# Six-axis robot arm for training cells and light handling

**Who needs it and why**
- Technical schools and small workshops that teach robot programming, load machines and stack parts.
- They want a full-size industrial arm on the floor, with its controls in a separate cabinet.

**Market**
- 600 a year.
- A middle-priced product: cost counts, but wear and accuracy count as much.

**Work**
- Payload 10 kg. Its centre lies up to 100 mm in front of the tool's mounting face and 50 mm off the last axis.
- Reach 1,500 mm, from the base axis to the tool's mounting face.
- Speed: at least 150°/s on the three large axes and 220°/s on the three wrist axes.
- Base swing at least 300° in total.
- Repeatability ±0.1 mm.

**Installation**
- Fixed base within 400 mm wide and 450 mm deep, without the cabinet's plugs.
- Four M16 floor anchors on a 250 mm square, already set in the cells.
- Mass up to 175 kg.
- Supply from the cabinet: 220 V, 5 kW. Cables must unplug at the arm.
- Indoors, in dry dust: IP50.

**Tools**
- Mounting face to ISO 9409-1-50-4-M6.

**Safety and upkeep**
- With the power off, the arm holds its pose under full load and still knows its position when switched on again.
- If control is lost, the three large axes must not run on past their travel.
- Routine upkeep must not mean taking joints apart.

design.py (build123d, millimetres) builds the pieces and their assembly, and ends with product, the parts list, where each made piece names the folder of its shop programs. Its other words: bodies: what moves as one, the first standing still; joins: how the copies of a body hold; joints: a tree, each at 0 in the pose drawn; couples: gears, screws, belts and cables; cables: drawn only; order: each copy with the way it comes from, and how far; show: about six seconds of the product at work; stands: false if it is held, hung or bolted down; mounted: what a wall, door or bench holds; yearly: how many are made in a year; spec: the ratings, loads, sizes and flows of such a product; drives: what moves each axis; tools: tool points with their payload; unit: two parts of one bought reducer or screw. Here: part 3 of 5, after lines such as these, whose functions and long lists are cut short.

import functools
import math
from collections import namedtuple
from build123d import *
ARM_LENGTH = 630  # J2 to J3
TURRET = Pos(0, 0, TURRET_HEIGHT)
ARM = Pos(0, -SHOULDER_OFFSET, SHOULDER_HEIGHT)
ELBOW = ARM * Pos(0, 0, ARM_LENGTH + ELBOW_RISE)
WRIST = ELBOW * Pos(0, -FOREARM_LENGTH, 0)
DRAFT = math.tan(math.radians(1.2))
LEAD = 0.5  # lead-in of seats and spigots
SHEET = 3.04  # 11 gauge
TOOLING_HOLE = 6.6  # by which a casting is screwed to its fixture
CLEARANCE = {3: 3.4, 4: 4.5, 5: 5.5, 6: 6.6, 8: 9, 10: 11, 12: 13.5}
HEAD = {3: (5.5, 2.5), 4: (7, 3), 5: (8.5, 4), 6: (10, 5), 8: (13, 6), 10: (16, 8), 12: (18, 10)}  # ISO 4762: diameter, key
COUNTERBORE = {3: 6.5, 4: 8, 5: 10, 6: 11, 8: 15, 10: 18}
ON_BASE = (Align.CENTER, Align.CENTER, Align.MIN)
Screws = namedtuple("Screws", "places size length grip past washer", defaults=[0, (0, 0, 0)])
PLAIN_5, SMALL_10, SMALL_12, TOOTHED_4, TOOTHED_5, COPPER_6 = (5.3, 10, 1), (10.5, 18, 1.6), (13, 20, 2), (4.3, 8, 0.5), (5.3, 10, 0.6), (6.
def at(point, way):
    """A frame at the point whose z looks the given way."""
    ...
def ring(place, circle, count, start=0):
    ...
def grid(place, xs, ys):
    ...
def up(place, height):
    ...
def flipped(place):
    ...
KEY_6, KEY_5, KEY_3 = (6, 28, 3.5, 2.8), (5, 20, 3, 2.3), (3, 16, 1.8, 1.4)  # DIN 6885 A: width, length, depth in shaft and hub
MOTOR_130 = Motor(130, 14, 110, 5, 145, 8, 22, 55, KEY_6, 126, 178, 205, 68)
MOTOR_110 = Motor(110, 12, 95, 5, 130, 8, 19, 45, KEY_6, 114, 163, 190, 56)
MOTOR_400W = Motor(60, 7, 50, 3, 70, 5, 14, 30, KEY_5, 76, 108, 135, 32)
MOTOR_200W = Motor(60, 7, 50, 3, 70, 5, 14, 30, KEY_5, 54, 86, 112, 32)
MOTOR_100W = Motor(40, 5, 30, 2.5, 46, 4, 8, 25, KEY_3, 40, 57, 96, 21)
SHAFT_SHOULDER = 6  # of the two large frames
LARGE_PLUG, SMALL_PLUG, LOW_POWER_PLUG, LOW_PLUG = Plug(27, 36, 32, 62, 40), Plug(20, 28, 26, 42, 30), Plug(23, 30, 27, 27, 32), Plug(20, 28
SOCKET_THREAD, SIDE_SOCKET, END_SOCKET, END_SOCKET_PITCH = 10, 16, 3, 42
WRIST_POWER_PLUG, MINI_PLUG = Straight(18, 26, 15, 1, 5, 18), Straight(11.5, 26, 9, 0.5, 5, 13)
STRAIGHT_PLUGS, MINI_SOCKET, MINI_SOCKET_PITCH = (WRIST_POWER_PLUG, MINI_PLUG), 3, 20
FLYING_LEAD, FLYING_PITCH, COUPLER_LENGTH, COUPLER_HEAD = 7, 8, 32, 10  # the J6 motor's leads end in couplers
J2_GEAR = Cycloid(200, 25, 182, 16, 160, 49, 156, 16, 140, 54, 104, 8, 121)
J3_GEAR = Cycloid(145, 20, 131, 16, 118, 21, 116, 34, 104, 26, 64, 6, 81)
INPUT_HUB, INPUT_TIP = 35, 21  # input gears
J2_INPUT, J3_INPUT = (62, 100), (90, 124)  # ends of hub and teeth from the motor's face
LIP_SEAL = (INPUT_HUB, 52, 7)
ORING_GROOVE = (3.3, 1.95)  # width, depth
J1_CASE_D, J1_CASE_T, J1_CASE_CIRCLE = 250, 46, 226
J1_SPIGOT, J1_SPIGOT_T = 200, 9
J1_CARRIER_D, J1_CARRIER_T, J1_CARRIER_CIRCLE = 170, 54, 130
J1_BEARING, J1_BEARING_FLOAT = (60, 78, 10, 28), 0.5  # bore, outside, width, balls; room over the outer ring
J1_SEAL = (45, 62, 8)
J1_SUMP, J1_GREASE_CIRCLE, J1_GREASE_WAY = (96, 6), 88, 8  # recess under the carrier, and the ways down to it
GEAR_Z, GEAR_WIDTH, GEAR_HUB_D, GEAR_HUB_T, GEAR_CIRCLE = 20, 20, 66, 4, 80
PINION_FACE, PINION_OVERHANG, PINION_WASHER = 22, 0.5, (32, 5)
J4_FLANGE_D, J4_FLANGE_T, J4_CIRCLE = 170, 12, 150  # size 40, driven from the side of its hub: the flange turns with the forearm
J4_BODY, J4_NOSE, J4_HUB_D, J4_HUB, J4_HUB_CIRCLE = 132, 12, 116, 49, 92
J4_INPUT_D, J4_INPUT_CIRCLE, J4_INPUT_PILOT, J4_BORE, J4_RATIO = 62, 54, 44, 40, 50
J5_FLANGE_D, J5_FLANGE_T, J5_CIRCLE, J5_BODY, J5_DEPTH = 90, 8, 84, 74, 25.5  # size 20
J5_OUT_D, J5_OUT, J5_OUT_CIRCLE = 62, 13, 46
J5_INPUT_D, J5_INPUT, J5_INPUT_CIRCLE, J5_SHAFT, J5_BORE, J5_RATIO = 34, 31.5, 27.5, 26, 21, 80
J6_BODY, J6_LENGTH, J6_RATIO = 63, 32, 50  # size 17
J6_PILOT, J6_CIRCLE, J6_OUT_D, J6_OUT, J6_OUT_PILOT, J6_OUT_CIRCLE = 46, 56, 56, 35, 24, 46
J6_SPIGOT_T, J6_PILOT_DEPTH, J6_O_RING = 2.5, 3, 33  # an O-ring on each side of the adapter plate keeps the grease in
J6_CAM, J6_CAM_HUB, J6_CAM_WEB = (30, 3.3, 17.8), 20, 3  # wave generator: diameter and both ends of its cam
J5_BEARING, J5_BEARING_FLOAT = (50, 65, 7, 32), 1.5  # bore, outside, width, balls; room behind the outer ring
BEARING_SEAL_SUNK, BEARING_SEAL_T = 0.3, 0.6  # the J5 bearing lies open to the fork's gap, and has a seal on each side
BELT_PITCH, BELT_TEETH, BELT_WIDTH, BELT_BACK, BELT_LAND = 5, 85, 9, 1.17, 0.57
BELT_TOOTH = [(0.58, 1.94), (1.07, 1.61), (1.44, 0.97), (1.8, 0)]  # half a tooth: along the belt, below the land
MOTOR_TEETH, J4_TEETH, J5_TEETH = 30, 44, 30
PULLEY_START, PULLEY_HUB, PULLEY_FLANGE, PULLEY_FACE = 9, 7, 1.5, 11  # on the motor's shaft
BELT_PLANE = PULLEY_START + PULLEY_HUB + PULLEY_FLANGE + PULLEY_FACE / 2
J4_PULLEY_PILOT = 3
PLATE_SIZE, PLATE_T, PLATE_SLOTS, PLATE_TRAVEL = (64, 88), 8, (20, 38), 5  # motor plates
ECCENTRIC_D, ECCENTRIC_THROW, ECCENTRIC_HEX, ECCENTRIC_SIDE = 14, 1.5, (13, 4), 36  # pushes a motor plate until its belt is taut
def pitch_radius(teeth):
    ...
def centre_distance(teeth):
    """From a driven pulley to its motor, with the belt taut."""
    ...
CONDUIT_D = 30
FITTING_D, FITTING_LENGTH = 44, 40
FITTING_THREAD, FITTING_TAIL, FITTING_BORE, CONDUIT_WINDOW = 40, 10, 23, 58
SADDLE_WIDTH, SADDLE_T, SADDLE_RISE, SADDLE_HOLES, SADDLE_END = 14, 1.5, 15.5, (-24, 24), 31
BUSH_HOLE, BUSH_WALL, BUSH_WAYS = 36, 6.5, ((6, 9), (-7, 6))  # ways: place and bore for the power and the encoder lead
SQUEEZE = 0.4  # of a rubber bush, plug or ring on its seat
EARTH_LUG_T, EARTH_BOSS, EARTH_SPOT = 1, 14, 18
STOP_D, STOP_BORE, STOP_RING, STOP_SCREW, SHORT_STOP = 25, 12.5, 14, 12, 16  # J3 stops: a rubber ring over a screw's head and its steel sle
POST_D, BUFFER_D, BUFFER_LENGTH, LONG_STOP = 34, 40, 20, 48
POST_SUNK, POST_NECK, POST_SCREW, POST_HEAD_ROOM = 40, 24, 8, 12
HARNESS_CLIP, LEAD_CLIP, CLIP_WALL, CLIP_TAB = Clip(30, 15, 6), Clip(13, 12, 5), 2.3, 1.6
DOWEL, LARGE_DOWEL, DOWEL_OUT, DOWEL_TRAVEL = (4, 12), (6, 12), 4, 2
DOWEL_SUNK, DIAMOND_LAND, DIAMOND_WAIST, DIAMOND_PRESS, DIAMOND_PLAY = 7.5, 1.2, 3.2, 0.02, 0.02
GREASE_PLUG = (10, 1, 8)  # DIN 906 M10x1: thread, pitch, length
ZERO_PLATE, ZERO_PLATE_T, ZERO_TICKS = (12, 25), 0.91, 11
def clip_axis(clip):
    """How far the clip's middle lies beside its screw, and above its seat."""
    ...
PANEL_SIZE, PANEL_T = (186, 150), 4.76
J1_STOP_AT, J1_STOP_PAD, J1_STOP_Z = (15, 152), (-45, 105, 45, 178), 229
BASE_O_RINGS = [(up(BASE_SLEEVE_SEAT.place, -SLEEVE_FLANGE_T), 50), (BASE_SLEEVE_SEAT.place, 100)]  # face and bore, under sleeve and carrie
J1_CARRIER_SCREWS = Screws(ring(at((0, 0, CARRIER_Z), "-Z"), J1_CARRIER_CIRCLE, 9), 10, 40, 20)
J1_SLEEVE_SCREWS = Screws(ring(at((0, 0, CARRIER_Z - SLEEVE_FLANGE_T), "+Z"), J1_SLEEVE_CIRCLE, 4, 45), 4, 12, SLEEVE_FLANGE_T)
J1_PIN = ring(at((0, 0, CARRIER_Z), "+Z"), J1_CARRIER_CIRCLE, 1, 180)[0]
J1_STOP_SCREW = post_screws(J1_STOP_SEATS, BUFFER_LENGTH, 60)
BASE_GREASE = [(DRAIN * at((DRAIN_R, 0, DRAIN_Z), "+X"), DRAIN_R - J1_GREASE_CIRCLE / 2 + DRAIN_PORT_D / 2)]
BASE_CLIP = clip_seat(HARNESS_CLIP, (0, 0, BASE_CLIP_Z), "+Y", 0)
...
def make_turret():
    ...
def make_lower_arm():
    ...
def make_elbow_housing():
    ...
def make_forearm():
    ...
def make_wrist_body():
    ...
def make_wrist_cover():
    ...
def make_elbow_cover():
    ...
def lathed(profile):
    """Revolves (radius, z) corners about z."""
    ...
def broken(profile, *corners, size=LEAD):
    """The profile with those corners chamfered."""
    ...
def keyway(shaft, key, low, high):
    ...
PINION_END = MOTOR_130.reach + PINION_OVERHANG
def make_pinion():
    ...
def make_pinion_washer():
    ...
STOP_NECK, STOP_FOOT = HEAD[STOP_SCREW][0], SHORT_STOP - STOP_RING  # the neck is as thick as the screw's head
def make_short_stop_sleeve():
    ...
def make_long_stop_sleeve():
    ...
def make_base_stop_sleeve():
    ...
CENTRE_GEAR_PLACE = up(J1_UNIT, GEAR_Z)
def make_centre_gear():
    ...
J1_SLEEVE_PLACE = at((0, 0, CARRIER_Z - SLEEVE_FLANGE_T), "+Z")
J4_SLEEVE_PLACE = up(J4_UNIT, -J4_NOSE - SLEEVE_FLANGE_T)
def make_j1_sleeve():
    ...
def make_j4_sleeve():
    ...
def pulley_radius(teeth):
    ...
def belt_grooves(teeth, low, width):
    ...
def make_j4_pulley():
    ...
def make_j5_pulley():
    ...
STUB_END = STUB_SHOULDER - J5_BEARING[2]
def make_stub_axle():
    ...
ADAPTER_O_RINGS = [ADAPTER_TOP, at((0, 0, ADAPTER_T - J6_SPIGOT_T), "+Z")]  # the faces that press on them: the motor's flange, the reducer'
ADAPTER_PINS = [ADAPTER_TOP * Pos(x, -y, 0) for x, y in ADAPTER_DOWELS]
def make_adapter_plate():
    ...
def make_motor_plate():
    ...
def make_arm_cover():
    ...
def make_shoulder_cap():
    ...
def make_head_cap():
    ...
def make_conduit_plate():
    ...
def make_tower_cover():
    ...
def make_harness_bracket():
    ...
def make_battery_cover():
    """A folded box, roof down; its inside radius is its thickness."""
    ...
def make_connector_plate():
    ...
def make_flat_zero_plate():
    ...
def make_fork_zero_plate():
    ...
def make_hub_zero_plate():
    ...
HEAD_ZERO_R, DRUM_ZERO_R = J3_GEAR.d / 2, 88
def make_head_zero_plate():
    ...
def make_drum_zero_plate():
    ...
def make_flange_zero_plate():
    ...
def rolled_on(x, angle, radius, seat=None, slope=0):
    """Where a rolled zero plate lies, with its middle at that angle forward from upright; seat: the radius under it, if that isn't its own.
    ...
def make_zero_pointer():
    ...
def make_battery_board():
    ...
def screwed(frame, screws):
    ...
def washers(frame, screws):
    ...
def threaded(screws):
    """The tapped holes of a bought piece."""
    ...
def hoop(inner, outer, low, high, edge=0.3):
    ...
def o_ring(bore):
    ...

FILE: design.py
def lip_seal(size):
    d, outer, w = size
    r, h = d / 2, (outer - d) / 2
    case = [(0.93, 0), (1, 0.1), (1, 0.9), (0.93, 1), (0.76, 1), (0.72, 0.95), (0.72, 0.28)]
    lip = [(0.3, 0.28), (0.25, 0.42), (0.3, 0.56), (0.3, 0.76), (0.36, 0.8), (0.36, 0.88), (0.3, 0.95), (0.23, 0.95), (0, 0.72), (0.205, 0.28), (0.22, 0)]
    with BuildPart() as seal:
        lathed([(r + a * h, b * w) for a, b in case] + [(r + a * w, b * w) for a, b in lip])
    return seal.part


def bearing_ring(size, outer, sealed=False):
    d, big, width, _ = size
    pitch, ball = (d + big) / 2, (big - d) / 4
    with BuildPart() as piece:
        add(hoop(pitch + 0.6 * ball, big, 0, width, 0.04 * width) if outer else hoop(d, pitch - 0.6 * ball, 0, width, 0.04 * width))
        with Locations((0, 0, width / 2)):
            Torus(pitch / 2, 0.52 * ball, mode=Mode.SUBTRACT)
        if sealed:  # the seals are one with the outer ring
            add([hoop(pitch - 0.55 * ball, pitch + ball, z, z + BEARING_SEAL_T, 0) for z in (BEARING_SEAL_SUNK, width - BEARING_SEAL_SUNK - BEARING_SEAL_T)])
    return piece.part


def bearing_balls(size):
    d, big, width, count = size
    pitch, ball = (d + big) / 2, (big - d) / 4
    with BuildPart() as balls:
        add(hoop(pitch - 0.35 * ball, pitch + 0.35 * ball, width / 2 - 0.2 * ball, width / 2 + 0.6 * ball, 0))
        with Locations((0, 0, width / 2)):
            with PolarLocations(pitch / 2, count):
                Sphere(ball / 2)
    return balls.part


def parallel_key(key):
    with BuildPart() as piece:
        with BuildSketch():
            SlotOverall(key[1], key[0])
        extrude(amount=key[0])
    return piece.part


def key_place(m):
    return Pos(m.shaft / 2 - m.key[2], 0, m.reach - 2 - m.key[1] / 2) * Rot(0, 90, 0)


def motor_section(m, size, ribbed):
    """Square, with the corners cleared for the screws, and cooling ribs on the large frames."""
    corner = m.circle / math.sqrt(8) - HEAD[m.screw][0] / 2 - 1.5
    with BuildSketch() as section:
        Rectangle(size, size)
        with GridLocations(2 * corner + 40, 2 * corner + 40, 2, 2):
            RectangleRounded(40, 40, m.screw * 0.8, mode=Mode.SUBTRACT)
        if ribbed and m.frame > 100:
            count = int(corner / 4)
            with GridLocations(8, size, count, 2):
                Rectangle(3, 3, mode=Mode.SUBTRACT)
            with GridLocations(size, 8, 2, count):
                Rectangle(3, 3, mode=Mode.SUBTRACT)
    return section.sketch


def motor_block(m, size, start, end, ribbed=False):
    extrude(Pos(0, 0, -end) * motor_section(m, size, ribbed), end - start)


def outlets(m, on_end=False):
    """Where the power lead and the encoder lead leave a motor."""
    if on_end:
        return [at((x, 0, -m.encoder - END_SOCKET), "-Z") for x in (END_SOCKET_PITCH / 2, -END_SOCKET_PITCH / 2)]
    if m.frame > 100:
        return [at((m.frame / 2 + SIDE_SOCKET, 0, -m.brake + z), "+X") for z in (20, -14)]
    pitch = FLYING_PITCH if m is MOTOR_100W else MINI_SOCKET_PITCH
    return [at((m.frame / 2 + MINI_SOCKET, 0, -m.brake + z), "+X") for z in (pitch / 2, -pitch / 2)]


def plugs(m, on_end=False):
    """The power plug and the encoder plug of a motor."""
    return (LOW_POWER_PLUG, LOW_PLUG) if on_end else (LARGE_PLUG, SMALL_PLUG) if m.frame > 100 else STRAIGHT_PLUGS


def outlet(m, which, on_end, depth):
    place, plug = outlets(m, on_end)[which], plugs(m, on_end)[which]
    if m.frame > 100:
        add([barrel(place, plug.thread + 3, -depth, 0), barrel(place, plug.thread, 0, SOCKET_THREAD)])
    elif m is MOTOR_100W:
        add(barrel(place, FLYING_LEAD, -6, 0))
    else:
        add(barrel(place, plug.socket, -6, 0))
        drill([place], plug.thread, plug.deep + 1)


def motor_stator(m, screws=4):
    band = m.stator * 0.1
    with BuildPart() as stator:
        with BuildSketch():
            RectangleRounded(m.frame, m.frame, m.frame / 14)
            with PolarLocations(m.circle / 2, screws, 45):
                Circle(CLEARANCE[m.screw] / 2, mode=Mode.SUBTRACT)
        extrude(amount=-m.flange)
        add(turned(broken([(0, 0), (spigot(m.pilot), 0), (spigot(m.pilot), m.spigot), (0, m.spigot)], 2)))
        motor_block(m, m.frame - 1, m.flange, m.stator, True)
        motor_block(m, m.frame, 6.4 * band, 7.4 * band)
        add([barrel(Location(), m.rotor + 1, band - m.stator, -m.flange - 2), barrel(Location(), m.shaft + 4, -m.stator, m.spigot)], mode=Mode.SUBTRACT)
    return stator.part


def motor_brake(m, on_end=False):
    with BuildPart() as brake:
        if m.frame > 100:
            motor_block(m, m.frame, m.stator, m.stator + 13)
            motor_block(m, m.frame - 14, m.stator + 13, m.brake, True)
        else:
            motor_block(m, m.frame, m.stator, m.brake)
        if not on_end:
            outlet(m, 0, on_end, SIDE_SOCKET + 10)
        drill([Location()], m.shaft + 4, m.brake)
    return brake.part


def motor_encoder(m, on_end=False):
    r = 0.41 * m.frame
    with BuildPart() as encoder:
        if m.frame > 100:
            add(turned(broken([(0, -m.brake), (r, -m.brake), (r - 1, -m.encoder), (0, -m.encoder)], 2, size=1.5)))
        else:
            motor_block(m, m.frame - 1, m.brake, m.encoder)
        for which in (0, 1) if on_end else (1,):
            outlet(m, which, on_end, END_SOCKET + 1 if on_end else SIDE_SOCKET + 18)
        add(barrel(Location(), m.shaft + 4, -m.brake - 11, -m.brake), mode=Mode.SUBTRACT)
    return encoder.part


def shaft_screw(m, end, length, **words):
    """Holds a gear, which ends there, on the motor's shaft."""
    return Screws([at((0, 0, m.reach), "+Z")], 6 if m.frame > 100 else 3, length, end - m.reach, **words)


def shaft_threads(m):
    """The tapped end of a shaft that carries a gear."""
    return [shaft_screw(m, m.reach, 16)] if m.frame > 100 else [shaft_screw(m, m.reach, 7)] if m is MOTOR_100W else []


def shaft_shoulder(m):
    return SHAFT_SHOULDER if m.frame > 100 else m.spigot + 0.5


def motor_rotor(m):
    r, drum, front, back = m.shaft / 2, m.rotor / 2, -m.flange - 3, 1 - 0.9 * m.stator
    shoulder = shaft_shoulder(m)
    with BuildPart() as rotor:
        lathed(broken([(0, -m.brake - 10), (r + 1.8, -m.brake - 10), (r + 1.8, back), (drum, back), (drum, front), (r + 1.8, front), (r + 1.8, shoulder), (r, shoulder), (r, m.reach), (0, m.reach)], 8))
        add(key_place(m) * parallel_key(m.key), mode=Mode.SUBTRACT)
        for screws in shaft_threads(m):
            threaded(screws)
    return rotor.part


def elbow_plug(p):
    """Right-angle plug with a coupling nut; the cable leaves along +x."""
    r = p.body / 2
    with BuildPart() as plug:
        lathed(broken([(0, 0), (p.nut / 2, 0), (p.nut / 2, p.nut / 2), (r - 1, p.nut / 2), (r - 1, p.rise), (0, p.rise)], 1, 2, size=1))
        with Locations((0, 0, p.rise)):
            Sphere(r, rotation=(0, 0, 180))
        add(turned([(0, 0), (r - 2, 0), (r - 2, p.outlet - 12), (r, p.outlet - 12), (r, p.outlet - 3), (r - 5, p.outlet), (0, p.outlet)], at((0, 0, p.rise), "+X")))
        with Locations((p.outlet - 7.5, 0, p.rise)):  # cable clamp, with its two screws
            Box(7, 6, p.body + 14)
            with Locations((0, 0, r + 3.8), (0, 0, -r - 3.8)):
                Cylinder(2.6, 11, rotation=(90, 0, 0))
        Cylinder(p.thread / 2, SOCKET_THREAD + 1, align=ON_BASE, mode=Mode.SUBTRACT)
    return plug.part


def straight_plug(p):
    with BuildPart() as plug:
        lathed(broken([(0, -p.deep), (p.thread / 2, -p.deep), (p.thread / 2, 0), (p.d / 2, 0), (p.d / 2, p.length - 6), (p.d / 2 - 1.5, p.length), (0, p.length)], 1))
    return plug.part


def coupler(p):
    """The socket at the end of a flying lead; its mouth looks up, and a clip holds its tail."""
    with BuildPart() as socket:
        add([barrel(Location(), p.socket, -COUPLER_HEAD, 0), barrel(Location(), LEAD_CLIP.d, -COUPLER_LENGTH, -COUPLER_HEAD)])
        drill([Location()], p.thread, p.deep + 1)
    return socket.part


def spigot_groove(d, z):
    add(hoop(d - 2 * ORING_GROOVE[1], d + 2, z - ORING_GROOVE[0] / 2, z + ORING_GROOVE[0] / 2, 0), mode=Mode.SUBTRACT)


def spigot_ring(d):
    """Bore of the O-ring that lies in a spigot's groove."""
    return d - 2 * ORING_GROOVE[1]


def cycloid_case(g, screws):
    r, top, bottom = g.out_d / 2, g.out - 25.5, 12 - g.back
    outside = [(spigot(g.spigot), -g.back), (spigot(g.spigot), 0), (g.d / 2, 0), (g.d / 2, g.flange), (g.nose_d / 2, g.flange), (g.nose_d / 2, g.nose)]
    inside = [(r + 0.5, g.nose), (r + 0.5, top), (r - 6, top), (r - 6, bottom), (r + 0.5, bottom), (r + 0.5, -g.back)]
    with BuildPart() as case:
        lathed(broken(outside + inside, 0, 3, size=1))
        spigot_groove(g.spigot, -6)
        clear(screws, g.flange - screws.grip)
    return case.part


def cycloid_bearing(g):
    """A main bearing, drawn as one ring"""
    return hoop(g.out_d - 17.8, g.out_d + 1, 0, 11)


def cycloid_carrier(g, screws, pin, gear_end):
    """gear_end: how far the input gear's hub reaches into it. The grease leaves by a plug in the middle of its face."""
    r, low = g.out_d / 2, 1 - g.back
    with BuildPart() as carrier:
        lathed(broken([(INPUT_HUB / 2 + 1, low), (r - 9, low), (r - 9, g.out - 14), (spigot(g.out_d), g.out - 14), (spigot(g.out_d), g.out), (0, g.out), (0, g.out - 10), (INPUT_TIP / 2 + 1, g.out - 10), (INPUT_TIP / 2 + 1, gear_end + 2), (INPUT_HUB / 2 + 1, gear_end + 2)], 4))
        threaded(screws)
        dowel_hole(pin, LARGE_DOWEL)
        drill([Pos(0, 0, g.out)], GREASE_PLUG[0], 10)
    return carrier.part


def input_gear(m, ends):
    hub, tip = ends
    with BuildPart() as gear:
        lathed(broken([(m.shaft / 2, SHAFT_SHOULDER), (INPUT_HUB / 2, SHAFT_SHOULDER), (INPUT_HUB / 2, hub), (INPUT_TIP / 2, hub), (INPUT_TIP / 2, tip), (CLEARANCE[6] / 2, tip), (CLEARANCE[6] / 2, m.reach + 0.5), (m.shaft / 2, m.reach + 0.5)], 2, size=1.5))
        keyway(m.shaft, m.key, 0, m.reach + 0.5)
    return gear.part


def make_j1_case():
    r = J1_CARRIER_D / 2
    with BuildPart() as case:
        lathed(broken([(r + 0.5, -J1_CASE_T), (J1_CASE_D / 2, -J1_CASE_T), (J1_CASE_D / 2, 0), (spigot(J1_SPIGOT), 0), (spigot(J1_SPIGOT), J1_SPIGOT_T), (r + 0.5, J1_SPIGOT_T), (r + 0.5, -4), (r - 6, -4), (r - 6, -30), (r + 0.5, -30)], 1, 4, size=1))
        spigot_groove(J1_SPIGOT, J1_SPIGOT_T / 2)
        clear(J1_CASE_SCREWS, J1_CASE_T)
    return case.part


def make_j1_carrier():
    r, low, bore = J1_CARRIER_D / 2, -J1_CARRIER_T, J1_BEARING[0] / 2 + 0.2
    sump, roof = J1_SUMP[0] / 2, J1_SUMP[1] - J1_CARRIER_T
    with BuildPart() as carrier:
        lathed(broken([(sump, low), (spigot(J1_CARRIER_D), low), (spigot(J1_CARRIER_D), low + 12.5), (r - 9, low + 12.5), (r - 9, 8), (bore, 8), (bore, roof), (sump, roof)], 1))
        threaded(within(TURRET, J1_CARRIER_SCREWS))
        dowel_hole(TURRET.inverse() * J1_PIN, LARGE_DOWEL)
        drill(ring(Pos(0, 0, 8), J1_GREASE_CIRCLE - 4, 3), J1_GREASE_WAY, J1_CARRIER_T + 8)
    return carrier.part


def make_j1_input():
    r, bore, top = J1_BEARING[0] / 2, J1_SEAL[0] / 2 + 1.5, CHAMBER_TOP + J1_BEARING[2]
    with BuildPart() as sleeve:
        lathed(broken([(bore, -40), (r, -40), (r, 9), (GEAR_CIRCLE / 2 + 8, 9), (GEAR_CIRCLE / 2 + 8, GEAR_Z), (r, GEAR_Z), (r, top), (bore, top)], 6))
        threaded(GEAR_SCREWS)
    return sleeve.part


J4_INPUT_END = J4_PULLEY_SEAT.position.Y - J4_FLANGE_Y


def make_j4_housing():
    r, bore, hub = spigot(J4_BODY), J4_INPUT_D / 2 + 0.4, J4_HUB_D / 2 + 0.4
    with BuildPart() as housing:
        lathed(broken([(J4_BORE / 2, -J4_NOSE), (r, -J4_NOSE), (r, 0), (J4_FLANGE_D / 2, 0), (J4_FLANGE_D / 2, J4_FLANGE_T), (r, J4_FLANGE_T), (r, J4_HUB - 4), (hub, J4_HUB - 4), (hub, 22), (bore, 22), (bore, 0), (J4_BORE / 2, 0)], 1, 3, 4, size=1))
        clear(within(FOREARM_SEAT.place, J4_FLANGE_SCREWS))
        threaded(within(J4_UNIT, J4_SLEEVE_SCREWS))
        dowel_hole(FOREARM_SEAT.place.inverse() * J4_PIN, DOWEL)
    return housing.part


def make_j4_hub():
    with BuildPart() as hub:
        add(hoop(J4_INPUT_D + 0.8, 2 * spigot(J4_HUB_D), 22.3, J4_HUB, LEAD))
        threaded(within(J4_UNIT, J4_HUB_SCREWS))
    return hub.part


def make_j4_input():
    r, end = J4_INPUT_D / 2, J4_INPUT_END
    with BuildPart() as shaft:
        lathed(broken([(J4_BORE / 2, 0.4), (r, 0.4), (r, end), (spigot(J4_INPUT_PILOT), end), (spigot(J4_INPUT_PILOT), end + J4_PULLEY_PILOT), (J4_BORE / 2, end + J4_PULLEY_PILOT)], 4))
        threaded(within(J4_UNIT, J4_PULLEY_SCREWS))
    return shaft.part


def make_j5_housing():
    r, out, back = spigot(J5_BODY), J5_OUT_D / 2 + 0.4, J5_FLANGE_T + J5_DEPTH
    with BuildPart() as housing:
        lathed(broken([(out, 4 - J5_OUT), (r, 4 - J5_OUT), (r, 0), (J5_FLANGE_D / 2, 0), (J5_FLANGE_D / 2, J5_FLANGE_T), (r, J5_FLANGE_T), (r, back), (J5_SHAFT / 2 + 0.4, back), (J5_SHAFT / 2 + 0.4, 5), (out, 5)], 1, 6, size=0.8))
        clear(within(J5_UNIT, J5_FLANGE_SCREWS))
    return housing.part


def make_j5_output():
    with BuildPart() as output:
        add(hoop(J5_SHAFT + 0.8, 2 * spigot(J5_OUT_D), -J5_OUT, 4.7, LEAD))
        threaded(within(J5_UNIT, J5_OUT_SCREWS))
        dowel_socket(J5_UNIT.inverse() * J5_PIN, DOWEL)
    return output.part


def make_j5_input():
    back, end = J5_FLANGE_T + J5_DEPTH + 0.4, J5_FLANGE_T + J5_INPUT
    with BuildPart() as shaft:
        lathed(broken([(J5_BORE / 2, 1 - J5_OUT), (J5_SHAFT / 2, 1 - J5_OUT), (J5_SHAFT / 2, back), (spigot(J5_INPUT_D), back), (spigot(J5_INPUT_D), end), (J5_BORE / 2, end)], 4))
        threaded(within(J5_UNIT, J5_PULLEY_SCREWS))
    return shaft.part

def make_j6_housing():
    r, out, bore = J6_BODY / 2, J6_OUT_D / 2 + 0.3, J6_CAM[0] / 2 + 0.3
    seams = [p for z in (10, 20) for p in ((r, z - 0.3), (r - 0.4, z), (r, z + 0.3))]
    with BuildPart() as housing:
        lathed(broken([(bore, -J6_SPIGOT_T), (spigot(J6_PILOT), -J6_SPIGOT_T), (spigot(J6_PILOT), 0), (r, 0), *seams, (r, J6_LENGTH), (out, J6_LENGTH), (out, 18), (bore, 18)], 1, 10))
        threaded(within(J6_UNIT, J6_CASE_SCREWS))
    return housing.part


def make_j6_output():
    with BuildPart() as output:
        lathed(broken([(0, 18.3), (J6_OUT_D / 2, 18.3), (J6_OUT_D / 2, J6_OUT), (J6_OUT_PILOT / 2, J6_OUT), (J6_OUT_PILOT / 2, J6_OUT - 3), (0, J6_OUT - 3)], 2))
        threaded(within(J6_UNIT, TOOL_FLANGE_SCREWS))
        dowel_socket(J6_UNIT.inverse() * J6_PIN, DOWEL)
    return output.part


J6_CAM_SCREW = shaft_screw(MOTOR_100W, MOTOR_100W.reach + 0.5 + J6_CAM_WEB, 10)


def make_j6_input():
    """The wave generator, from the motor's face: a screw in the shaft's end draws it against the shaft's shoulder."""
    m, (d, low, high) = MOTOR_100W, J6_CAM
    r, hub, hole, head = m.shaft / 2, J6_CAM_HUB / 2, CLEARANCE[J6_CAM_SCREW.size] / 2, COUNTERBORE[J6_CAM_SCREW.size] / 2
    foot, low, high, web = shaft_shoulder(m), ADAPTER_T + low, ADAPTER_T + high, m.reach + 0.5
    with BuildPart() as cam:
        lathed([(r, foot), (hub, foot), (hub, low), (d / 2, low), (d / 2, high), (head, high), (head, web + J6_CAM_WEB), (hole, web + J6_CAM_WEB), (hole, web), (r, web)])
        keyway(m.shaft, m.key, 0, web)
    return cam.part


PULLEY_SET_SCREWS = [Rot(0, 0, a) * at((r, 0, PULLEY_START + PULLEY_HUB / 2), "+X") for a, r in ((0, MOTOR_200W.shaft / 2 - KEY_5[2] + KEY_5[0]), (90, MOTOR_200W.shaft / 2))]
SET_SCREW = (4, 6)


def make_motor_pulley():
    low = PULLEY_START + PULLEY_HUB
    teeth, high, r = low + PULLEY_FLANGE, low + PULLEY_FLANGE + PULLEY_FACE, pulley_radius(MOTOR_TEETH)
    with BuildPart() as pulley:
        lathed([(7, PULLEY_START), (16.5, PULLEY_START), (16.5, low), (25.5, low), (25.5, teeth), (r, teeth), (r, high), (25.5, high), (25.5, high + PULLEY_FLANGE), (7, high + PULLEY_FLANGE)])
        belt_grooves(MOTOR_TEETH, teeth, PULLEY_FACE)
        keyway(MOTOR_200W.shaft, KEY_5, 0, 2 * high)
        drill(PULLEY_SET_SCREWS, SET_SCREW[0], 1, 12)
    return pulley.part


def make_set_screw():
    d, length = SET_SCREW
    with BuildPart() as screw:  # ISO 4026
        lathed(broken([(0, -length), (d / 2, -length), (d / 2, 0), (0, 0)], 1, size=0.45))
        with BuildSketch():
            RegularPolygon(d / 4, 6, major_radius=False)
        extrude(amount=-d * 0.75, mode=Mode.SUBTRACT)
    return screw.part


def belt_run(teeth, groove):
    """Both pitch radii, the slope and length of a straight run, and how far along it the first tooth lies when the driven pulley has a groove at that angle."""
    r1, r2, c = pitch_radius(teeth), pitch_radius(MOTOR_TEETH), centre_distance(teeth)
    slope = math.asin((r1 - r2) / c)
    return r1, r2, slope, c * math.cos(slope), (math.pi / 2 - slope - math.radians(groove)) * r1 % BELT_PITCH


def motor_spin(teeth, groove):
    """The turn that sets the motor's pulley into the belt's teeth."""
    _, r2, slope, run, first = belt_run(teeth, groove)
    return (math.degrees(math.pi / 2 - slope - (first - run) / r2) - groove) % (360 / MOTOR_TEETH)


def timing_belt(teeth, groove):
    r1, r2, slope, run, first = belt_run(teeth, groove)
    c, top = centre_distance(teeth), math.pi / 2 - slope

    def point(s, h):
        s %= BELT_PITCH * BELT_TEETH
        for x, r, start, way, wrap in ((0, r1, top, 1, r2 * 2 * top), (c, r2, -top, -1, r1 * 2 * (math.pi - top))):
            if s < run:
                return x + (r + h) * math.cos(start) + s * math.sin(start), (r + h) * math.sin(start) - s * math.cos(start)
            s -= run
            if s < wrap or way < 0:
                r = r1 + r2 - r
                return c - x + (r + h) * math.cos(start - s / r), (r + h) * math.sin(start - s / r)
            s -= wrap

    tooth = [(side * u, -BELT_LAND - depth) for side in (-1, 1) for u, depth in BELT_TOOTH[::side]]
    inside = Wire.make_polygon([point(first + k * BELT_PITCH + u, h) for k in range(BELT_TEETH) for u, h in tooth])
    with BuildPart() as belt:
        extrude(Face(outline([(0, 0, r1 + BELT_BACK), (c, 0, r2 + BELT_BACK)]).outer_wire(), [inside]), BELT_WIDTH / 2, both=True)
    return belt.part


def make_stop_ring():
    return hoop(STOP_NECK - SQUEEZE, STOP_D, -STOP_RING, 0, 0.8)


def make_stop_buffer():
    return hoop(POST_NECK - SQUEEZE, BUFFER_D, -BUFFER_LENGTH, 0, 1)


def make_eccentric():
    """The screw's hole is on z; the round foot pushes the plate, and a socket spanner turns the hexagon."""
    flats, high = ECCENTRIC_HEX
    with BuildPart() as eccentric:
        with Locations((ECCENTRIC_THROW, 0, 0)):
            Cylinder(ECCENTRIC_D / 2, PLATE_T + 0.5, align=ON_BASE)
        with BuildSketch(Plane.XY.offset(PLATE_T + 0.5)):
            with Locations((ECCENTRIC_THROW, 0)):
                RegularPolygon(flats / 2, 6, major_radius=False)
        extrude(amount=high - 0.5)
        Hole(PLAIN_5[0] / 2)
    return eccentric.part


def p_clip(clip):
    """The cable runs along y; band and liner are drawn as one"""
    aside, rise = clip_axis(clip)
    with BuildPart() as piece:
        with BuildSketch(Plane.XZ):
            with Locations((-aside, 0)):
                Rectangle(aside + clip.width / 2, CLIP_TAB, align=(Align.MIN, Align.MIN))
            with Locations((-aside, rise)):
                Circle(rise)
                Circle(clip.d / 2, mode=Mode.SUBTRACT)
        extrude(amount=clip.width / 2, both=True)
        drill([Pos(0, 0, CLIP_TAB)], CLEARANCE[clip.screw], CLIP_TAB)
    return piece.part


def make_tie_mount():
    """A saddle: the tie passes under its bridges, over the screw's head."""
    (wide, long, high), floor = TIE_MOUNT_SIZE, TIE_MOUNT_SCREW.grip
    with BuildPart() as mount:
        extrude(outline(centred((wide, long), 2)), high, dir=(0, 0, 1))
        with Locations((0, 0, floor)):
            Box(wide, COUNTERBORE[TIE_MOUNT_SCREW.size] + 1, high, align=ON_BASE, mode=Mode.SUBTRACT)
            Box(wide - 6, long, 2.5, align=ON_BASE, mode=Mode.SUBTRACT)
        Hole(CLEARANCE[TIE_MOUNT_SCREW.size] / 2)
    return mount.part


def make_grommet():
    r, bore = (GROMMET_HOLE + SQUEEZE) / 2, GROMMET_BORE / 2
    with BuildPart() as grommet:
        lathed([(bore, -PANEL_T - 2), (r - 0.5, -PANEL_T - 2), (r + 0.6, -PANEL_T), (r, -PANEL_T), (r, 0), (r + 1.5, 0), (r + 1.5, 1.5), (bore, 1.5)])
    return grommet.part


def make_hole_plug():
    r = (TOOLING_HOLE + SQUEEZE) / 2
    with BuildPart() as plug:
        lathed(broken([(0, -8), (r, -8), (r, 0), (r + 1.5, 0), (r + 1.5, 1.5), (0, 1.5)], 1, 4))
    return plug.part


def make_grease_plug():
    d, _, length = GREASE_PLUG
    with BuildPart() as plug:
        lathed(broken([(0, -length - 1), (d / 2, -length - 1), (d / 2, -1), (0, -1)], 1, size=0.7))
        with BuildSketch(Plane.XY.offset(-1)):
            RegularPolygon(2.5, 6, major_radius=False)
        extrude(amount=-4, mode=Mode.SUBTRACT)
    return plug.part


def make_cable_bush():
    r, back = (BUSH_HOLE + SQUEEZE) / 2, -BUSH_WALL - 3
    with BuildPart() as bush:  # a lip springs out behind the wall
        lathed(broken([(0, -4), (r - 3, -4), (r - 3, back), (r - 1, back), (r + 1, -BUSH_WALL), (r, -BUSH_WALL), (r, 0), (r + 3, 0), (r + 3, 3), (0, 3)], 8, size=1))
        for x, bore in BUSH_WAYS:
            with Locations((x, 0, 0)):
                Hole(bore / 2)
    return bush.part


def make_conduit_fitting():
    """A gland that holds the conduit's end and clamps the leads; its rubber sleeve is drawn as one with it"""
    r, thread, bore = FITTING_D / 2, FITTING_THREAD / 2, FITTING_BORE / 2
    with BuildPart() as fitting:
        lathed(broken([(bore, -FITTING_TAIL), (thread, -FITTING_TAIL), (thread, 0), (r, 0), (r, FITTING_LENGTH), (CONDUIT_D / 2 + 0.5, FITTING_LENGTH), (CONDUIT_D / 2 + 0.5, FITTING_LENGTH / 2), (bore, FITTING_LENGTH / 2)], 0, 1, 4, size=1))
    return fitting.part


def hexagon(flats, bore, height):
    with BuildPart() as piece:
        with BuildSketch():
            RegularPolygon(flats / 2, 6, major_radius=False)
            Circle(bore / 2, mode=Mode.SUBTRACT)
        extrude(amount=height)
    return piece.part


def make_clip_nut():
    flats, high = 10, 5.2
    with BuildPart() as nut:  # ISO 4032 M6
        Cylinder(0.607 * flats, high, align=ON_BASE)
        chamfer(nut.edges().filter_by(GeomType.CIRCLE), 0.107 * flats - 0.02)
        add(hexagon(flats, HARNESS_CLIP.screw, high), mode=Mode.INTERSECT)
    return nut.part


def hex_post(height):
    flats = HEAD[3][0]
    with BuildPart() as standoff:
        Cylinder(0.59 * flats, height, align=ON_BASE)
        chamfer(standoff.edges().filter_by(GeomType.CIRCLE), 0.08 * flats)
        with BuildSketch():
            RegularPolygon(flats / 2, 6, major_radius=False, rotation=30)
        extrude(amount=height, mode=Mode.INTERSECT)
        Hole(BOARD_SCREWS.size / 2)
    return standoff.part


def make_conduit_saddle():
    """A strap over the conduit, which runs along y, with a foot on each side."""
    r, foot = SADDLE_RISE + SADDLE_T / 2, SADDLE_T / 2
    with BuildPart() as saddle:
        with BuildSketch(Plane.XZ):
            with BuildLine():
                FilletPolyline((SADDLE_END, foot), (r, foot), (r, SADDLE_RISE), radius=SADDLE_T)
                CenterArc((0, SADDLE_RISE), r, 0, 180)
                FilletPolyline((-r, SADDLE_RISE), (-r, foot), (-SADDLE_END, foot), radius=SADDLE_T)
            trace(line_width=SADDLE_T)
        extrude(amount=SADDLE_WIDTH / 2, both=True)
        drill(grid(Pos(0, 0, SADDLE_T), SADDLE_HOLES, [0]), CLEARANCE[SADDLE_SCREWS.size], SADDLE_T)
    return saddle.part


def panel_connector(h):
    with BuildPart() as connector:
        extrude(outline(centred((43, h.flange), 4)), CONNECTOR_SCREWS.grip, dir=(0, 0, 1))
        extrude(outline(centred((43, h.body), 5)), 29, dir=(0, 0, 1))
        extrude(outline(centred([v - 1 for v in h.cut], 2)), CONNECTOR_DEPTH, dir=(0, 0, -1))
        with BuildSketch(Plane.XY.offset(29)):
            RectangleRounded(36, h.body - 7, 3)
        extrude(amount=-14, mode=Mode.SUBTRACT)
        with GridLocations(2 * h.holes[0], 2 * h.holes[1], 2, 2):
            Cylinder(CLEARANCE[4] / 2, 10, mode=Mode.SUBTRACT)
    return connector.part


def make_earth_lug():
    with BuildPart() as lug:
        extrude(outline([(0, 0, 4), (-9, 0, 2)]), EARTH_LUG_T, dir=(0, 0, 1))
        add(barrel(at((-8, 0, 2.4), "-X"), 4.6, 0, 8))
        Hole(2.15)
    return lug.part


def dowel(d, length):
    with BuildPart() as pin:  # ISO 2338
        lathed(broken([(0, 0), (d / 2, 0), (d / 2, length), (0, length)], 1, 2, size=d / 10))
    return pin.part


def make_diamond_dowel():
    """Its lands lie across x, the way to the pilot."""
    d, length = DOWEL
    tight, free = (d + DIAMOND_PRESS) / 2, (d - DIAMOND_PLAY) / 2
    with BuildPart() as pin:
        lathed(broken([(0, 0), (tight, 0), (tight, DOWEL_SUNK), (free, DOWEL_SUNK), (free, length), (0, length)], 1, 4, size=d / 10))
        with BuildSketch(Plane.XY.offset(DOWEL_SUNK)):
            Rectangle(2 * d, 2 * d)
            Polygon((DIAMOND_WAIST / 2, 0), (DIAMOND_LAND / 2, d / 2), (0, d), (-DIAMOND_LAND / 2, d / 2), (-DIAMOND_WAIST / 2, 0), (-DIAMOND_LAND / 2, -d / 2), (0, -d), (DIAMOND_LAND / 2, -d / 2), mode=Mode.SUBTRACT)
        extrude(amount=length, mode=Mode.SUBTRACT)
    return pin.part


def clocking_dowel(place, size):
    return up(place, -DOWEL_OUT) * dowel(*size)


# ================================================================ where the drives lie
J1_MOTOR_AT = TURRET * flipped(J1_MOTOR_FACE)
J2_MOTOR_AT = TURRET * flipped(J2_MOTOR_FACE) * Rot(0, 0, 90)
J3_MOTOR_AT = ELBOW * flipped(J3_MOTOR_FACE) * Rot(0, 0, 90)
J4_MOTOR_AT = ELBOW * J4_MOTOR * Rot(0, 0, 180)
J5_MOTOR_AT = WRIST * J5_MOTOR
J6_MOTOR_AT = WRIST * WRIST_FOOT * Rot(0, 0, 180)
J4_ROTOR_AT = J4_MOTOR_AT * Rot(0, 0, motor_spin(J4_TEETH, J4_BELT_ANGLE))
J5_ROTOR_AT = J5_MOTOR_AT * Rot(0, 0, motor_spin(J5_TEETH, 0))
J2_AT, J3_AT, J4_AT, J5_AT, J6_AT = TURRET * J2_UNIT, ELBOW * J3_UNIT, ELBOW * J4_UNIT, WRIST * J5_UNIT, WRIST * J6_UNIT
J2_CARRIER_SCREWS, J3_CARRIER_SCREWS = within(ARM.inverse() * J2_AT, J2_OUT_SCREWS), within(ARM.inverse() * J3_AT, J3_OUT_SCREWS)
PINION_SCREW = shaft_screw(MOTOR_130, PINION_END + PINION_WASHER[1], 20)
J2_INPUT_SCREW, J3_INPUT_SCREW = shaft_screw(MOTOR_130, J2_INPUT[1], 55, washer=COPPER_6), shaft_screw(MOTOR_110, J3_INPUT[1], 90, washer=COPPER_6)
J1_PLUGS = [J1_MOTOR_AT * place * Rot(0, 0, 90) for place in outlets(MOTOR_130, True)]
J2_PLUGS = [J2_MOTOR_AT * place * Rot(0, 0, 180) for place in outlets(MOTOR_130)]
J3_PLUGS = [J3_MOTOR_AT * place * Rot(0, 0, turn) for place, turn in zip(outlets(MOTOR_110), (135, 180))]
COUPLERS = [WRIST * at((COUPLER_X, COUPLER_Y + COUPLER_LENGTH - COUPLER_HEAD - 2, side * COUPLER_Z), "+Y") for side in (-1, 1)]
WRIST_SOCKETS = [[J4_MOTOR_AT * outlets(MOTOR_400W)[which], J5_MOTOR_AT * outlets(MOTOR_200W)[which], COUPLERS[which]] for which in (0, 1)]  # power, encoder
EARTH_SCREWS = BASE_EARTH._replace(places=[*BASE_EARTH.places, TURRET * TURRET_EARTH.places[0], ELBOW * ELBOW_EARTH.places[0]])
SHORT_STOPS, LONG_STOPS = within(ARM.inverse(), J3_STOP_SCREWS), within(TURRET.inverse(), J2_STOP_SCREWS)
ECCENTRIC_SCREWS = J4_ECCENTRIC_SCREW._replace(places=[ELBOW * J4_ECCENTRIC_SCREW.places[0], WRIST * J5_ECCENTRIC_SCREW.places[0]])
OUTLETS = [TURRET * TURRET_OUTLET, ELBOW * ELBOW_OUTLET]
BUSHES = [TURRET * place for place in TURRET_BUSHES] + [ELBOW * ELBOW_BUSH]
GREASE = [frame * place for frame, ways in ((Location(), BASE_GREASE), (TURRET, TURRET_GREASE), (ELBOW, ELBOW_GREASE)) for place, _ in ways]
GREASE_OUTLETS = [up(J2_AT, J2_GEAR.out), up(J3_AT, J3_GEAR.out)]
CONNECTORS = [PANEL_OUTSIDE * Pos(h.x, 0, 0) for h in HOUSINGS]
SADDLES = [ARM * place for place in grid(up(ARM_COVER, SHEET), [0], SADDLE_AT)]
WRIST_ZERO_X = -29
WRIST_ZERO = Pos(WRIST_ZERO_X, -WRIST_DEEP - WRIST_ZERO_X * DRAFT, 0) * Rot(0, 0, -math.degrees(math.atan(DRAFT))) * Rot(90, 0, 180)
# Zero marks, glued on when the robot is first calibrated; they show the motor's turn, and the encoder the angle within it.
ZERO_GAP, HUB_ZERO_ANGLE = 1, 103
J1_ZERO_SIDE = Rot(0, 0, 13)  # behind, on the stop's pad
J1_ZERO = J1_ZERO_SIDE * Pos(0, (J1_CASE_D + ZERO_PLATE[0]) / 2, J1_STOP_Z) * Rot(0, 0, -90)
POINTERS = [
    J1_ZERO_SIDE * at((0, J1_CASE_D / 2, J1_STOP_Z + ZERO_PLATE_T + ZERO_GAP), "+Y") * Rot(0, 0, 90),
    ARM * Rot(HUB_ZERO_ANGLE, 0, 0) * Pos(HUB_FACE + ZERO_GAP, 0, J2_GEAR.d / 2) * Rot(0, 0, 180),
]
ZERO_INSET = ZERO_PLATE[0] / 2 + ZERO_GAP
J3_ZEROS = [  # behind the head, and on the reducer's case
    up(ARM, ARM_LENGTH) * rolled_on(HEAD_FACE - ZERO_INSET, -90, HEAD_ZERO_R, HEAD_R),
    up(ARM, ARM_LENGTH) * Rot(0, 0, 180) * rolled_on(J3_GEAR.flange - J3_CASE_X - ZERO_INSET, 90, HEAD_ZERO_R),
]
J4_ZEROS = [  # on the right of the drum, and of the reducer's flange
    ELBOW * Rot(0, 0, -90) * rolled_on(-DRUM_FRONT - ZERO_INSET - 1, -90, DRUM_ZERO_R, DRUM_R - 0.2 + DRAFT * (DRUM_FRONT + ZERO_INSET + 1), DRAFT),
    ELBOW * Rot(0, 0, 90) * rolled_on(J4_FLANGE_Y + J4_FLANGE_T / 2, 90, DRUM_ZERO_R, J4_FLANGE_D / 2),
]
J6_ZERO = J6_AT * Rot(0, -90, 0) * rolled_on(J6_LENGTH - ZERO_INSET, 90, J6_BODY / 2)  # behind, over the flange's dot

if __name__ == "__main__":
    assembly = Compound(children=[
        make_base(),  # Base-1
        J1_SLEEVE_PLACE * make_j1_sleeve(),  # J1 cable sleeve-1
        *screwed(Location(), J1_SLEEVE_SCREWS),  # J1 sleeve screw
        up(BASE_O_RINGS[0][0], -ORING_GROOVE[1] / 2) * o_ring(BASE_O_RINGS[0][1]),  # J1 sleeve O-ring-1
        up(BASE_O_RINGS[1][0], -ORING_GROOVE[1] / 2) * o_ring(BASE_O_RINGS[1][1]),  # J1 carrier O-ring-1
        J1_STOP_SCREW.places[0] * make_base_stop_sleeve(),  # Base stop sleeve-1
        *screwed(Location(), J1_STOP_SCREW),  # Base stop screw
        *[place * make_long_stop_sleeve() for place in LONG_STOPS.places],  # Long stop sleeve
        *screwed(Location(), LONG_STOPS),  # Long stop screw
        *[up(place, s.grip + POST_HEAD_ROOM) * make_stop_buffer() for s in (J1_STOP_SCREW, LONG_STOPS) for place in s.places],  # Stop buffer
        *[place * make_short_stop_sleeve() for place in SHORT_STOPS.places],  # Short stop sleeve
        *screwed(Location(), SHORT_STOPS),  # Short stop screw
        *[up(place, SHORT_STOP) * make_stop_ring() for place in SHORT_STOPS.places],  # Stop ring
        *[clocking_dowel(place, LARGE_DOWEL) for place in (J1_PIN, ARM * J2_PIN, ARM * J3_PIN)],  # Carrier dowel
        clocking_dowel(WRIST * J4_PIN, DOWEL),  # Output dowel-1
        *[WRIST * up(place, -DOWEL_SUNK) * make_diamond_dowel() for place in (J5_PIN, J6_PIN)],  # Diamond dowel
        BRACKET * make_harness_bracket(),  # Harness bracket-1
        *screwed(Location(), BRACKET_SCREWS),  # Bracket screw
        *[place * p_clip(HARNESS_CLIP) for place in (BASE_CLIP, TURRET * TOWER_CLIP_SCREW.places[0])],  # Harness clip
        *screwed(Location(), BASE_CLIP_SCREW),  # Base clip screw
        flipped(BASE_CLIP_SCREW.places[0]) * make_clip_nut(),  # Clip nut-1
        *screwed(TURRET, TOWER_CLIP_SCREW),  # Tower clip screw
        TURRET * HATCH * make_tower_cover(),  # Tower cover-1
        *screwed(TURRET, HATCH_SCREWS),  # Tower cover screw
        PANEL * make_connector_plate(),  # Connector plate-1
        *washers(Location(), PANEL_SCREWS),  # Connector plate lock washer
        *screwed(Location(), PANEL_SCREWS),  # Connector plate screw
        CONNECTORS[0] * panel_connector(HOUSINGS[0]),  # Power connector-1
        CONNECTORS[1] * panel_connector(HOUSINGS[1]),  # Encoder connector-1
        *screwed(Location(), CONNECTOR_SCREWS),  # Connector screw
        *[place * hex_post(STANDOFF) for place in STANDOFFS],  # Standoff
        *[place * hex_post(BATTERY_POST) for place in BATTERY_POSTS],  # Cover post
        *screwed(Location(), STANDOFF_SCREWS),  # Standoff screw
        BOARD * make_battery_board(),  # Battery board-1
        *screwed(Location(), BOARD_SCREWS),  # Board screw
        GROMMET * make_grommet(),  # Battery grommet-1
        BATTERY_COVER * make_battery_cover(),  # Battery cover-1
        *screwed(Location(), BATTERY_COVER_SCREWS),  # Battery cover screw
        *[place * make_earth_lug() for place in EARTH_SCREWS.places],  # Earth lug
        *washers(Location(), EARTH_SCREWS),  # Earth lock washer
        *screwed(Location(), EARTH_SCREWS),  # Earth screw
        TURRET * make_j1_case(),  # J1 reducer case-1
        TURRET * make_j1_carrier(),  # J1 reducer carrier-1
        TURRET * make_j1_input(),  # J1 reducer input-1
        *[up(TURRET, z) * hoop(J1_CARRIER_D - 17.8, J1_CARRIER_D + 1, 0, 11) for z in (-41, -4)],  # J1 reducer bearing
        up(TURRET, J1_SPIGOT_T / 2) * o_ring(spigot_ring(J1_SPIGOT)),  # J1 case O-ring-1
        *screwed(Location(), J1_CARRIER_SCREWS),  # J1 carrier screw
        *screwed(TURRET, J1_CASE_SCREWS),  # J1 case screw
        TURRET * CENTRE_GEAR_PLACE * make_centre_gear(),  # Centre gear-1
        *screwed(TURRET, GEAR_SCREWS),  # Centre gear screw
        up(TURRET, CHAMBER_TOP) * bearing_ring(J1_BEARING, False),  # J1 gear bearing inner ring-1
        up(TURRET, CHAMBER_TOP) * bearing_ring(J1_BEARING, True),  # J1 gear bearing outer ring-1
        up(TURRET, CHAMBER_TOP) * bearing_balls(J1_BEARING),  # J1 gear bearing balls-1
        flipped(up(TURRET, J1_SEAL_TOP)) * lip_seal(J1_SEAL),  # J1 lip seal-1
        TURRET * make_turret(),  # Turret-1
        J1_MOTOR_AT * motor_stator(MOTOR_130),  # J1 motor stator-1
        J1_MOTOR_AT * motor_rotor(MOTOR_130),  # J1 motor rotor-1
        J1_MOTOR_AT * motor_brake(MOTOR_130, True),  # J1 motor brake-1
        J1_MOTOR_AT * motor_encoder(MOTOR_130, True),  # J1 motor encoder-1
        up(J1_MOTOR_AT, ORING_GROOVE[1] / 2) * o_ring(MOTOR_130.pilot),  # J1 motor O-ring-1
        *screwed(TURRET, J1_MOTOR_SCREWS),  # J1 motor screw

        *[place * key_place(m) * parallel_key(KEY_6) for place, m in ((J1_MOTOR_AT, MOTOR_130), (J2_MOTOR_AT, MOTOR_130), (J3_MOTOR_AT, MOTOR_110))],  # Gear key
        J1_MOTOR_AT * make_pinion(),  # Pinion-1
        up(J1_MOTOR_AT, PINION_END) * make_pinion_washer(),  # Pinion washer-1
        *screwed(J1_MOTOR_AT, PINION_SCREW),  # Pinion screw
        J2_AT * cycloid_case(J2_GEAR, within(J2_UNIT, J2_CASE_SCREWS)),  # J2 reducer case-1
        J2_AT * cycloid_carrier(J2_GEAR, J2_CARRIER_SCREWS, J2_AT.inverse() * ARM * J2_PIN, UPRIGHT_LEFT - UPRIGHT_RIGHT + J2_INPUT[0]),  # J2 reducer carrier-1
        J2_MOTOR_AT * input_gear(MOTOR_130, J2_INPUT),  # J2 reducer input gear-1
        *[up(J2_AT, z) * cycloid_bearing(J2_GEAR) for z in (1 - J2_GEAR.back, J2_GEAR.out - 25.5)],  # J2 reducer bearing
        up(J2_AT, -6) * o_ring(spigot_ring(J2_GEAR.spigot)),  # J2 case O-ring-1
        *screwed(TURRET, J2_CASE_SCREWS),  # J2 case screw
        *[up(place, MOTOR_130.spigot + 2) * lip_seal(LIP_SEAL) for place in (J2_MOTOR_AT, J3_MOTOR_AT)],  # Input lip seal
        J2_MOTOR_AT * motor_stator(MOTOR_130),  # J2 motor stator-1
        J2_MOTOR_AT * motor_rotor(MOTOR_130),  # J2 motor rotor-1
        J2_MOTOR_AT * motor_brake(MOTOR_130),  # J2 motor brake-1
        J2_MOTOR_AT * motor_encoder(MOTOR_130),  # J2 motor encoder-1
        *washers(J2_MOTOR_AT, J2_INPUT_SCREW),  # J2 input sealing ring
        *screwed(J2_MOTOR_AT, J2_INPUT_SCREW),  # J2 input screw
        *screwed(TURRET, J2_MOTOR_SCREWS),  # J2 motor screw
        *[place * elbow_plug(LARGE_PLUG) for place in (J2_PLUGS[0], J3_PLUGS[0])],  # Large plug
        *[place * elbow_plug(SMALL_PLUG) for place in (J2_PLUGS[1], J3_PLUGS[1])],  # Small plug
        J1_PLUGS[0] * elbow_plug(LOW_POWER_PLUG),  # Low power plug-1
        J1_PLUGS[1] * elbow_plug(LOW_PLUG),  # Low plug-1
        *[place * straight_plug(WRIST_POWER_PLUG) for place in WRIST_SOCKETS[0]],  # Wrist power plug
        *[place * straight_plug(MINI_PLUG) for place in WRIST_SOCKETS[1]],  # Miniature plug
        COUPLERS[0] * coupler(WRIST_POWER_PLUG),  # Power coupler-1
        COUPLERS[1] * coupler(MINI_PLUG),  # Encoder coupler-1
        *[WRIST * place * p_clip(LEAD_CLIP) for place in LEAD_CLIP_SEATS],  # Lead clip
        *screwed(WRIST, LEAD_CLIP_SCREWS),  # Lead clip screw
        *[place * make_cable_bush() for place in BUSHES],  # Cable bush
        *[place * make_grease_plug() for place in GREASE + GREASE_OUTLETS],  # Grease plug
        *[place * make_conduit_plate() for place in OUTLETS],  # Conduit plate
        *[up(place, SHEET) * make_conduit_fitting() for place in OUTLETS],  # Conduit gland
        *[flipped(place) * hexagon(46, FITTING_THREAD, 5) for place in OUTLETS],  # Conduit lock nut
        *washers(TURRET, TURRET_OUTLET_SCREWS),  # Turret outlet lock washer
        *screwed(TURRET, TURRET_OUTLET_SCREWS),  # Turret outlet screw
        ARM * make_lower_arm(),  # Lower arm-1
        *washers(ARM, J2_OUT_SCREWS),  # J2 carrier washer
        *screwed(ARM, J2_OUT_SCREWS),  # J2 carrier screw
        ARM * up(HUB_OUTSIDE, -CAP_SINK) * make_shoulder_cap(),  # Shoulder cap-1
        *screwed(ARM, HUB_CAP_SCREWS),  # Shoulder cap screw
        ARM * up(HEAD_OUTSIDE, -CAP_SINK) * make_head_cap(),  # Head cap-1
        *screwed(ARM, HEAD_CAP_SCREWS),  # Head cap screw
        ARM * ARM_COVER * make_arm_cover(),  # Arm cover-1
        *screwed(ARM, ARM_COVER_SCREWS),  # Arm cover screw
        *[place * make_conduit_saddle() for place in SADDLES],  # Conduit saddle
        *screwed(ARM, SADDLE_SCREWS),  # Saddle screw
        ARM * TIE_MOUNT * make_tie_mount(),  # Tie mount-1
        *screwed(ARM, TIE_MOUNT_SCREW),  # Tie mount screw
        ARM * rolled_on(HUB_FACE - ZERO_INSET, HUB_ZERO_ANGLE, HUB_R) * make_hub_zero_plate(),  # Hub zero plate-1
        *[place * make_zero_pointer() for place in POINTERS],  # Zero pointer
        *[place * make_head_zero_plate() for place in J3_ZEROS],  # Head zero plate
        *[place * make_drum_zero_plate() for place in J4_ZEROS],  # Drum zero plate
        J6_ZERO * make_flange_zero_plate(),  # Flange zero plate-1
        *washers(ARM, J3_OUT_SCREWS),  # J3 carrier washer
        *screwed(ARM, J3_OUT_SCREWS),  # J3 carrier screw
        J3_AT * cycloid_case(J3_GEAR, within(J3_UNIT, J3_CASE_SCREWS)),  # J3 reducer case-1
        J3_AT * cycloid_carrier(J3_GEAR, J3_CARRIER_SCREWS, J3_AT.inverse() * ARM * J3_PIN, J3_CASE_X - J3_MOTOR_X + J3_INPUT[0]),  # J3 reducer carrier-1
        J3_MOTOR_AT * input_gear(MOTOR_110, J3_INPUT),  # J3 reducer input gear-1
        *[up(J3_AT, z) * cycloid_bearing(J3_GEAR) for z in (1 - J3_GEAR.back, J3_GEAR.out - 25.5)],  # J3 reducer bearing
        up(J3_AT, -6) * o_ring(spigot_ring(J3_GEAR.spigot)),  # J3 case O-ring-1
        *screwed(ELBOW, J3_CASE_SCREWS),  # J3 case screw
        ELBOW * make_elbow_housing(),  # Elbow housing-1
        J3_MOTOR_AT * motor_stator(MOTOR_110),  # J3 motor stator-1
        J3_MOTOR_AT * motor_rotor(MOTOR_110),  # J3 motor rotor-1
        J3_MOTOR_AT * motor_brake(MOTOR_110),  # J3 motor brake-1
        J3_MOTOR_AT * motor_encoder(MOTOR_110),  # J3 motor encoder-1
        *washers(J3_MOTOR_AT, J3_INPUT_SCREW),  # J3 input sealing ring
        *screwed(J3_MOTOR_AT, J3_INPUT_SCREW),  # J3 input screw
        *screwed(ELBOW, J3_MOTOR_SCREWS),  # J3 motor screw
        *[ELBOW * place * make_hole_plug() for place in ELBOW_TOOLING_HOLES],  # Hole plug
        *washers(ELBOW, ELBOW_OUTLET_SCREWS),  # Elbow outlet lock washer
        *screwed(ELBOW, ELBOW_OUTLET_SCREWS),  # Elbow outlet screw
        J4_AT * make_j4_housing(),  # J4 reducer housing-1
        J4_AT * make_j4_hub(),  # J4 reducer hub-1
        J4_AT * make_j4_input(),  # J4 reducer input-1
        *screwed(ELBOW, J4_HUB_SCREWS),  # J4 hub screw
        *screwed(WRIST, J4_FLANGE_SCREWS),  # J4 flange screw
        ELBOW * J4_SLEEVE_PLACE * make_j4_sleeve(),  # J4 cable sleeve-1
        *screwed(ELBOW, J4_SLEEVE_SCREWS),  # J4 sleeve screw
        ELBOW * J4_PULLEY_SEAT * make_j4_pulley(),  # J4 pulley-1
        *screwed(ELBOW, J4_PULLEY_SCREWS),  # J4 pulley screw
        ELBOW * at((0, J4_BELT_Y, 0), "-Y") * Rot(0, 0, -J4_BELT_ANGLE) * timing_belt(J4_TEETH, J4_BELT_ANGLE),  # J4 belt-1
        J4_MOTOR_AT * motor_stator(MOTOR_400W),  # J4 motor stator-1
        J4_ROTOR_AT * motor_rotor(MOTOR_400W),  # J4 motor rotor-1
        J4_MOTOR_AT * motor_brake(MOTOR_400W),  # J4 motor brake-1
        J4_MOTOR_AT * motor_encoder(MOTOR_400W),  # J4 motor encoder-1
        *screwed(ELBOW, J4_MOTOR_SCREWS),  # J4 motor screw
        *washers(ELBOW, J4_PLATE_SCREWS),  # J4 plate washer
        *screwed(ELBOW, J4_PLATE_SCREWS),  # J4 plate screw
        *[place * make_motor_plate() for place in (J4_MOTOR_AT, J5_MOTOR_AT)],  # Motor plate
        *[place * make_eccentric() for place in ECCENTRIC_SCREWS.places],  # Belt eccentric
        *screwed(Location(), ECCENTRIC_SCREWS),  # Eccentric screw
        *[place * key_place(MOTOR_200W) * parallel_key(KEY_5) for place in (J4_ROTOR_AT, J5_ROTOR_AT)],  # Pulley key
        *[place * make_motor_pulley() for place in (J4_ROTOR_AT, J5_ROTOR_AT)],  # Motor pulley
        *[place * up(p, SET_SCREW[1]) * make_set_screw() for place in (J4_ROTOR_AT, J5_ROTOR_AT) for p in PULLEY_SET_SCREWS],  # Pulley set screw
        ELBOW * ELBOW_COVER * make_elbow_cover(),  # Elbow cover-1
        *screwed(ELBOW, ELBOW_COVER_SCREWS),  # Elbow cover screw
        WRIST * make_forearm(),  # Forearm-1
        J5_AT * make_j5_housing(),  # J5 reducer housing-1
        J5_AT * make_j5_output(),  # J5 reducer output-1
        J5_AT * make_j5_input(),  # J5 reducer input-1
        *screwed(WRIST, J5_FLANGE_SCREWS),  # J5 flange screw
        *screwed(WRIST, J5_OUT_SCREWS),  # J5 output screw
        WRIST * J5_PULLEY_SEAT * make_j5_pulley(),  # J5 pulley-1
        *screwed(WRIST, J5_PULLEY_SCREWS),  # J5 pulley screw
        J5_MOTOR_AT * Pos(-J5_MOTOR_Y, 0, BELT_PLANE) * timing_belt(J5_TEETH, 0),  # J5 belt-1
        J5_MOTOR_AT * motor_stator(MOTOR_200W),  # J5 motor stator-1
        J5_ROTOR_AT * motor_rotor(MOTOR_200W),  # J5 motor rotor-1
        J5_MOTOR_AT * motor_brake(MOTOR_200W),  # J5 motor brake-1
        J5_MOTOR_AT * motor_encoder(MOTOR_200W),  # J5 motor encoder-1
        *screwed(WRIST, J5_MOTOR_SCREWS),  # J5 motor screw
        *washers(WRIST, J5_PLATE_SCREWS),  # J5 plate washer
        *screwed(WRIST, J5_PLATE_SCREWS),  # J5 plate screw
        WRIST * STUB * make_stub_axle(),  # Stub axle-1
        *screwed(WRIST, STUB_SCREWS),  # Stub axle screw
        WRIST * up(STUB, STUB_END) * bearing_ring(J5_BEARING, False),  # J5 bearing inner ring-1
        WRIST * up(STUB, STUB_END) * bearing_ring(J5_BEARING, True, sealed=True),  # J5 bearing outer ring-1
        WRIST * up(STUB, STUB_END) * bearing_balls(J5_BEARING),  # J5 bearing balls-1
        *[WRIST * cheek * make_wrist_cover() for cheek in CHEEKS],  # Wrist cover
        *screwed(WRIST, COVER_SCREWS),  # Wrist cover screw
        WRIST * rolled_on(-FORK_GAP - 1.5 - ZERO_PLATE[0] / 2, 90, NOSE_R) * make_fork_zero_plate(),  # Fork zero plate-1
        WRIST * make_wrist_body(),  # Wrist body-1
        *[place * make_flat_zero_plate() for place in (J1_ZERO, WRIST * WRIST_ZERO)],  # Flat zero plate
        WRIST * WRIST_FOOT * make_adapter_plate(),  # Adapter plate-1
        *[WRIST * WRIST_FOOT * up(place, -DOWEL[1] / 2) * dowel(*DOWEL) for place in ADAPTER_PINS],  # Adapter dowel
        *[WRIST * WRIST_FOOT * up(face, -ORING_GROOVE[1] / 2) * o_ring(J6_O_RING) for face in ADAPTER_O_RINGS],  # J6 O-ring
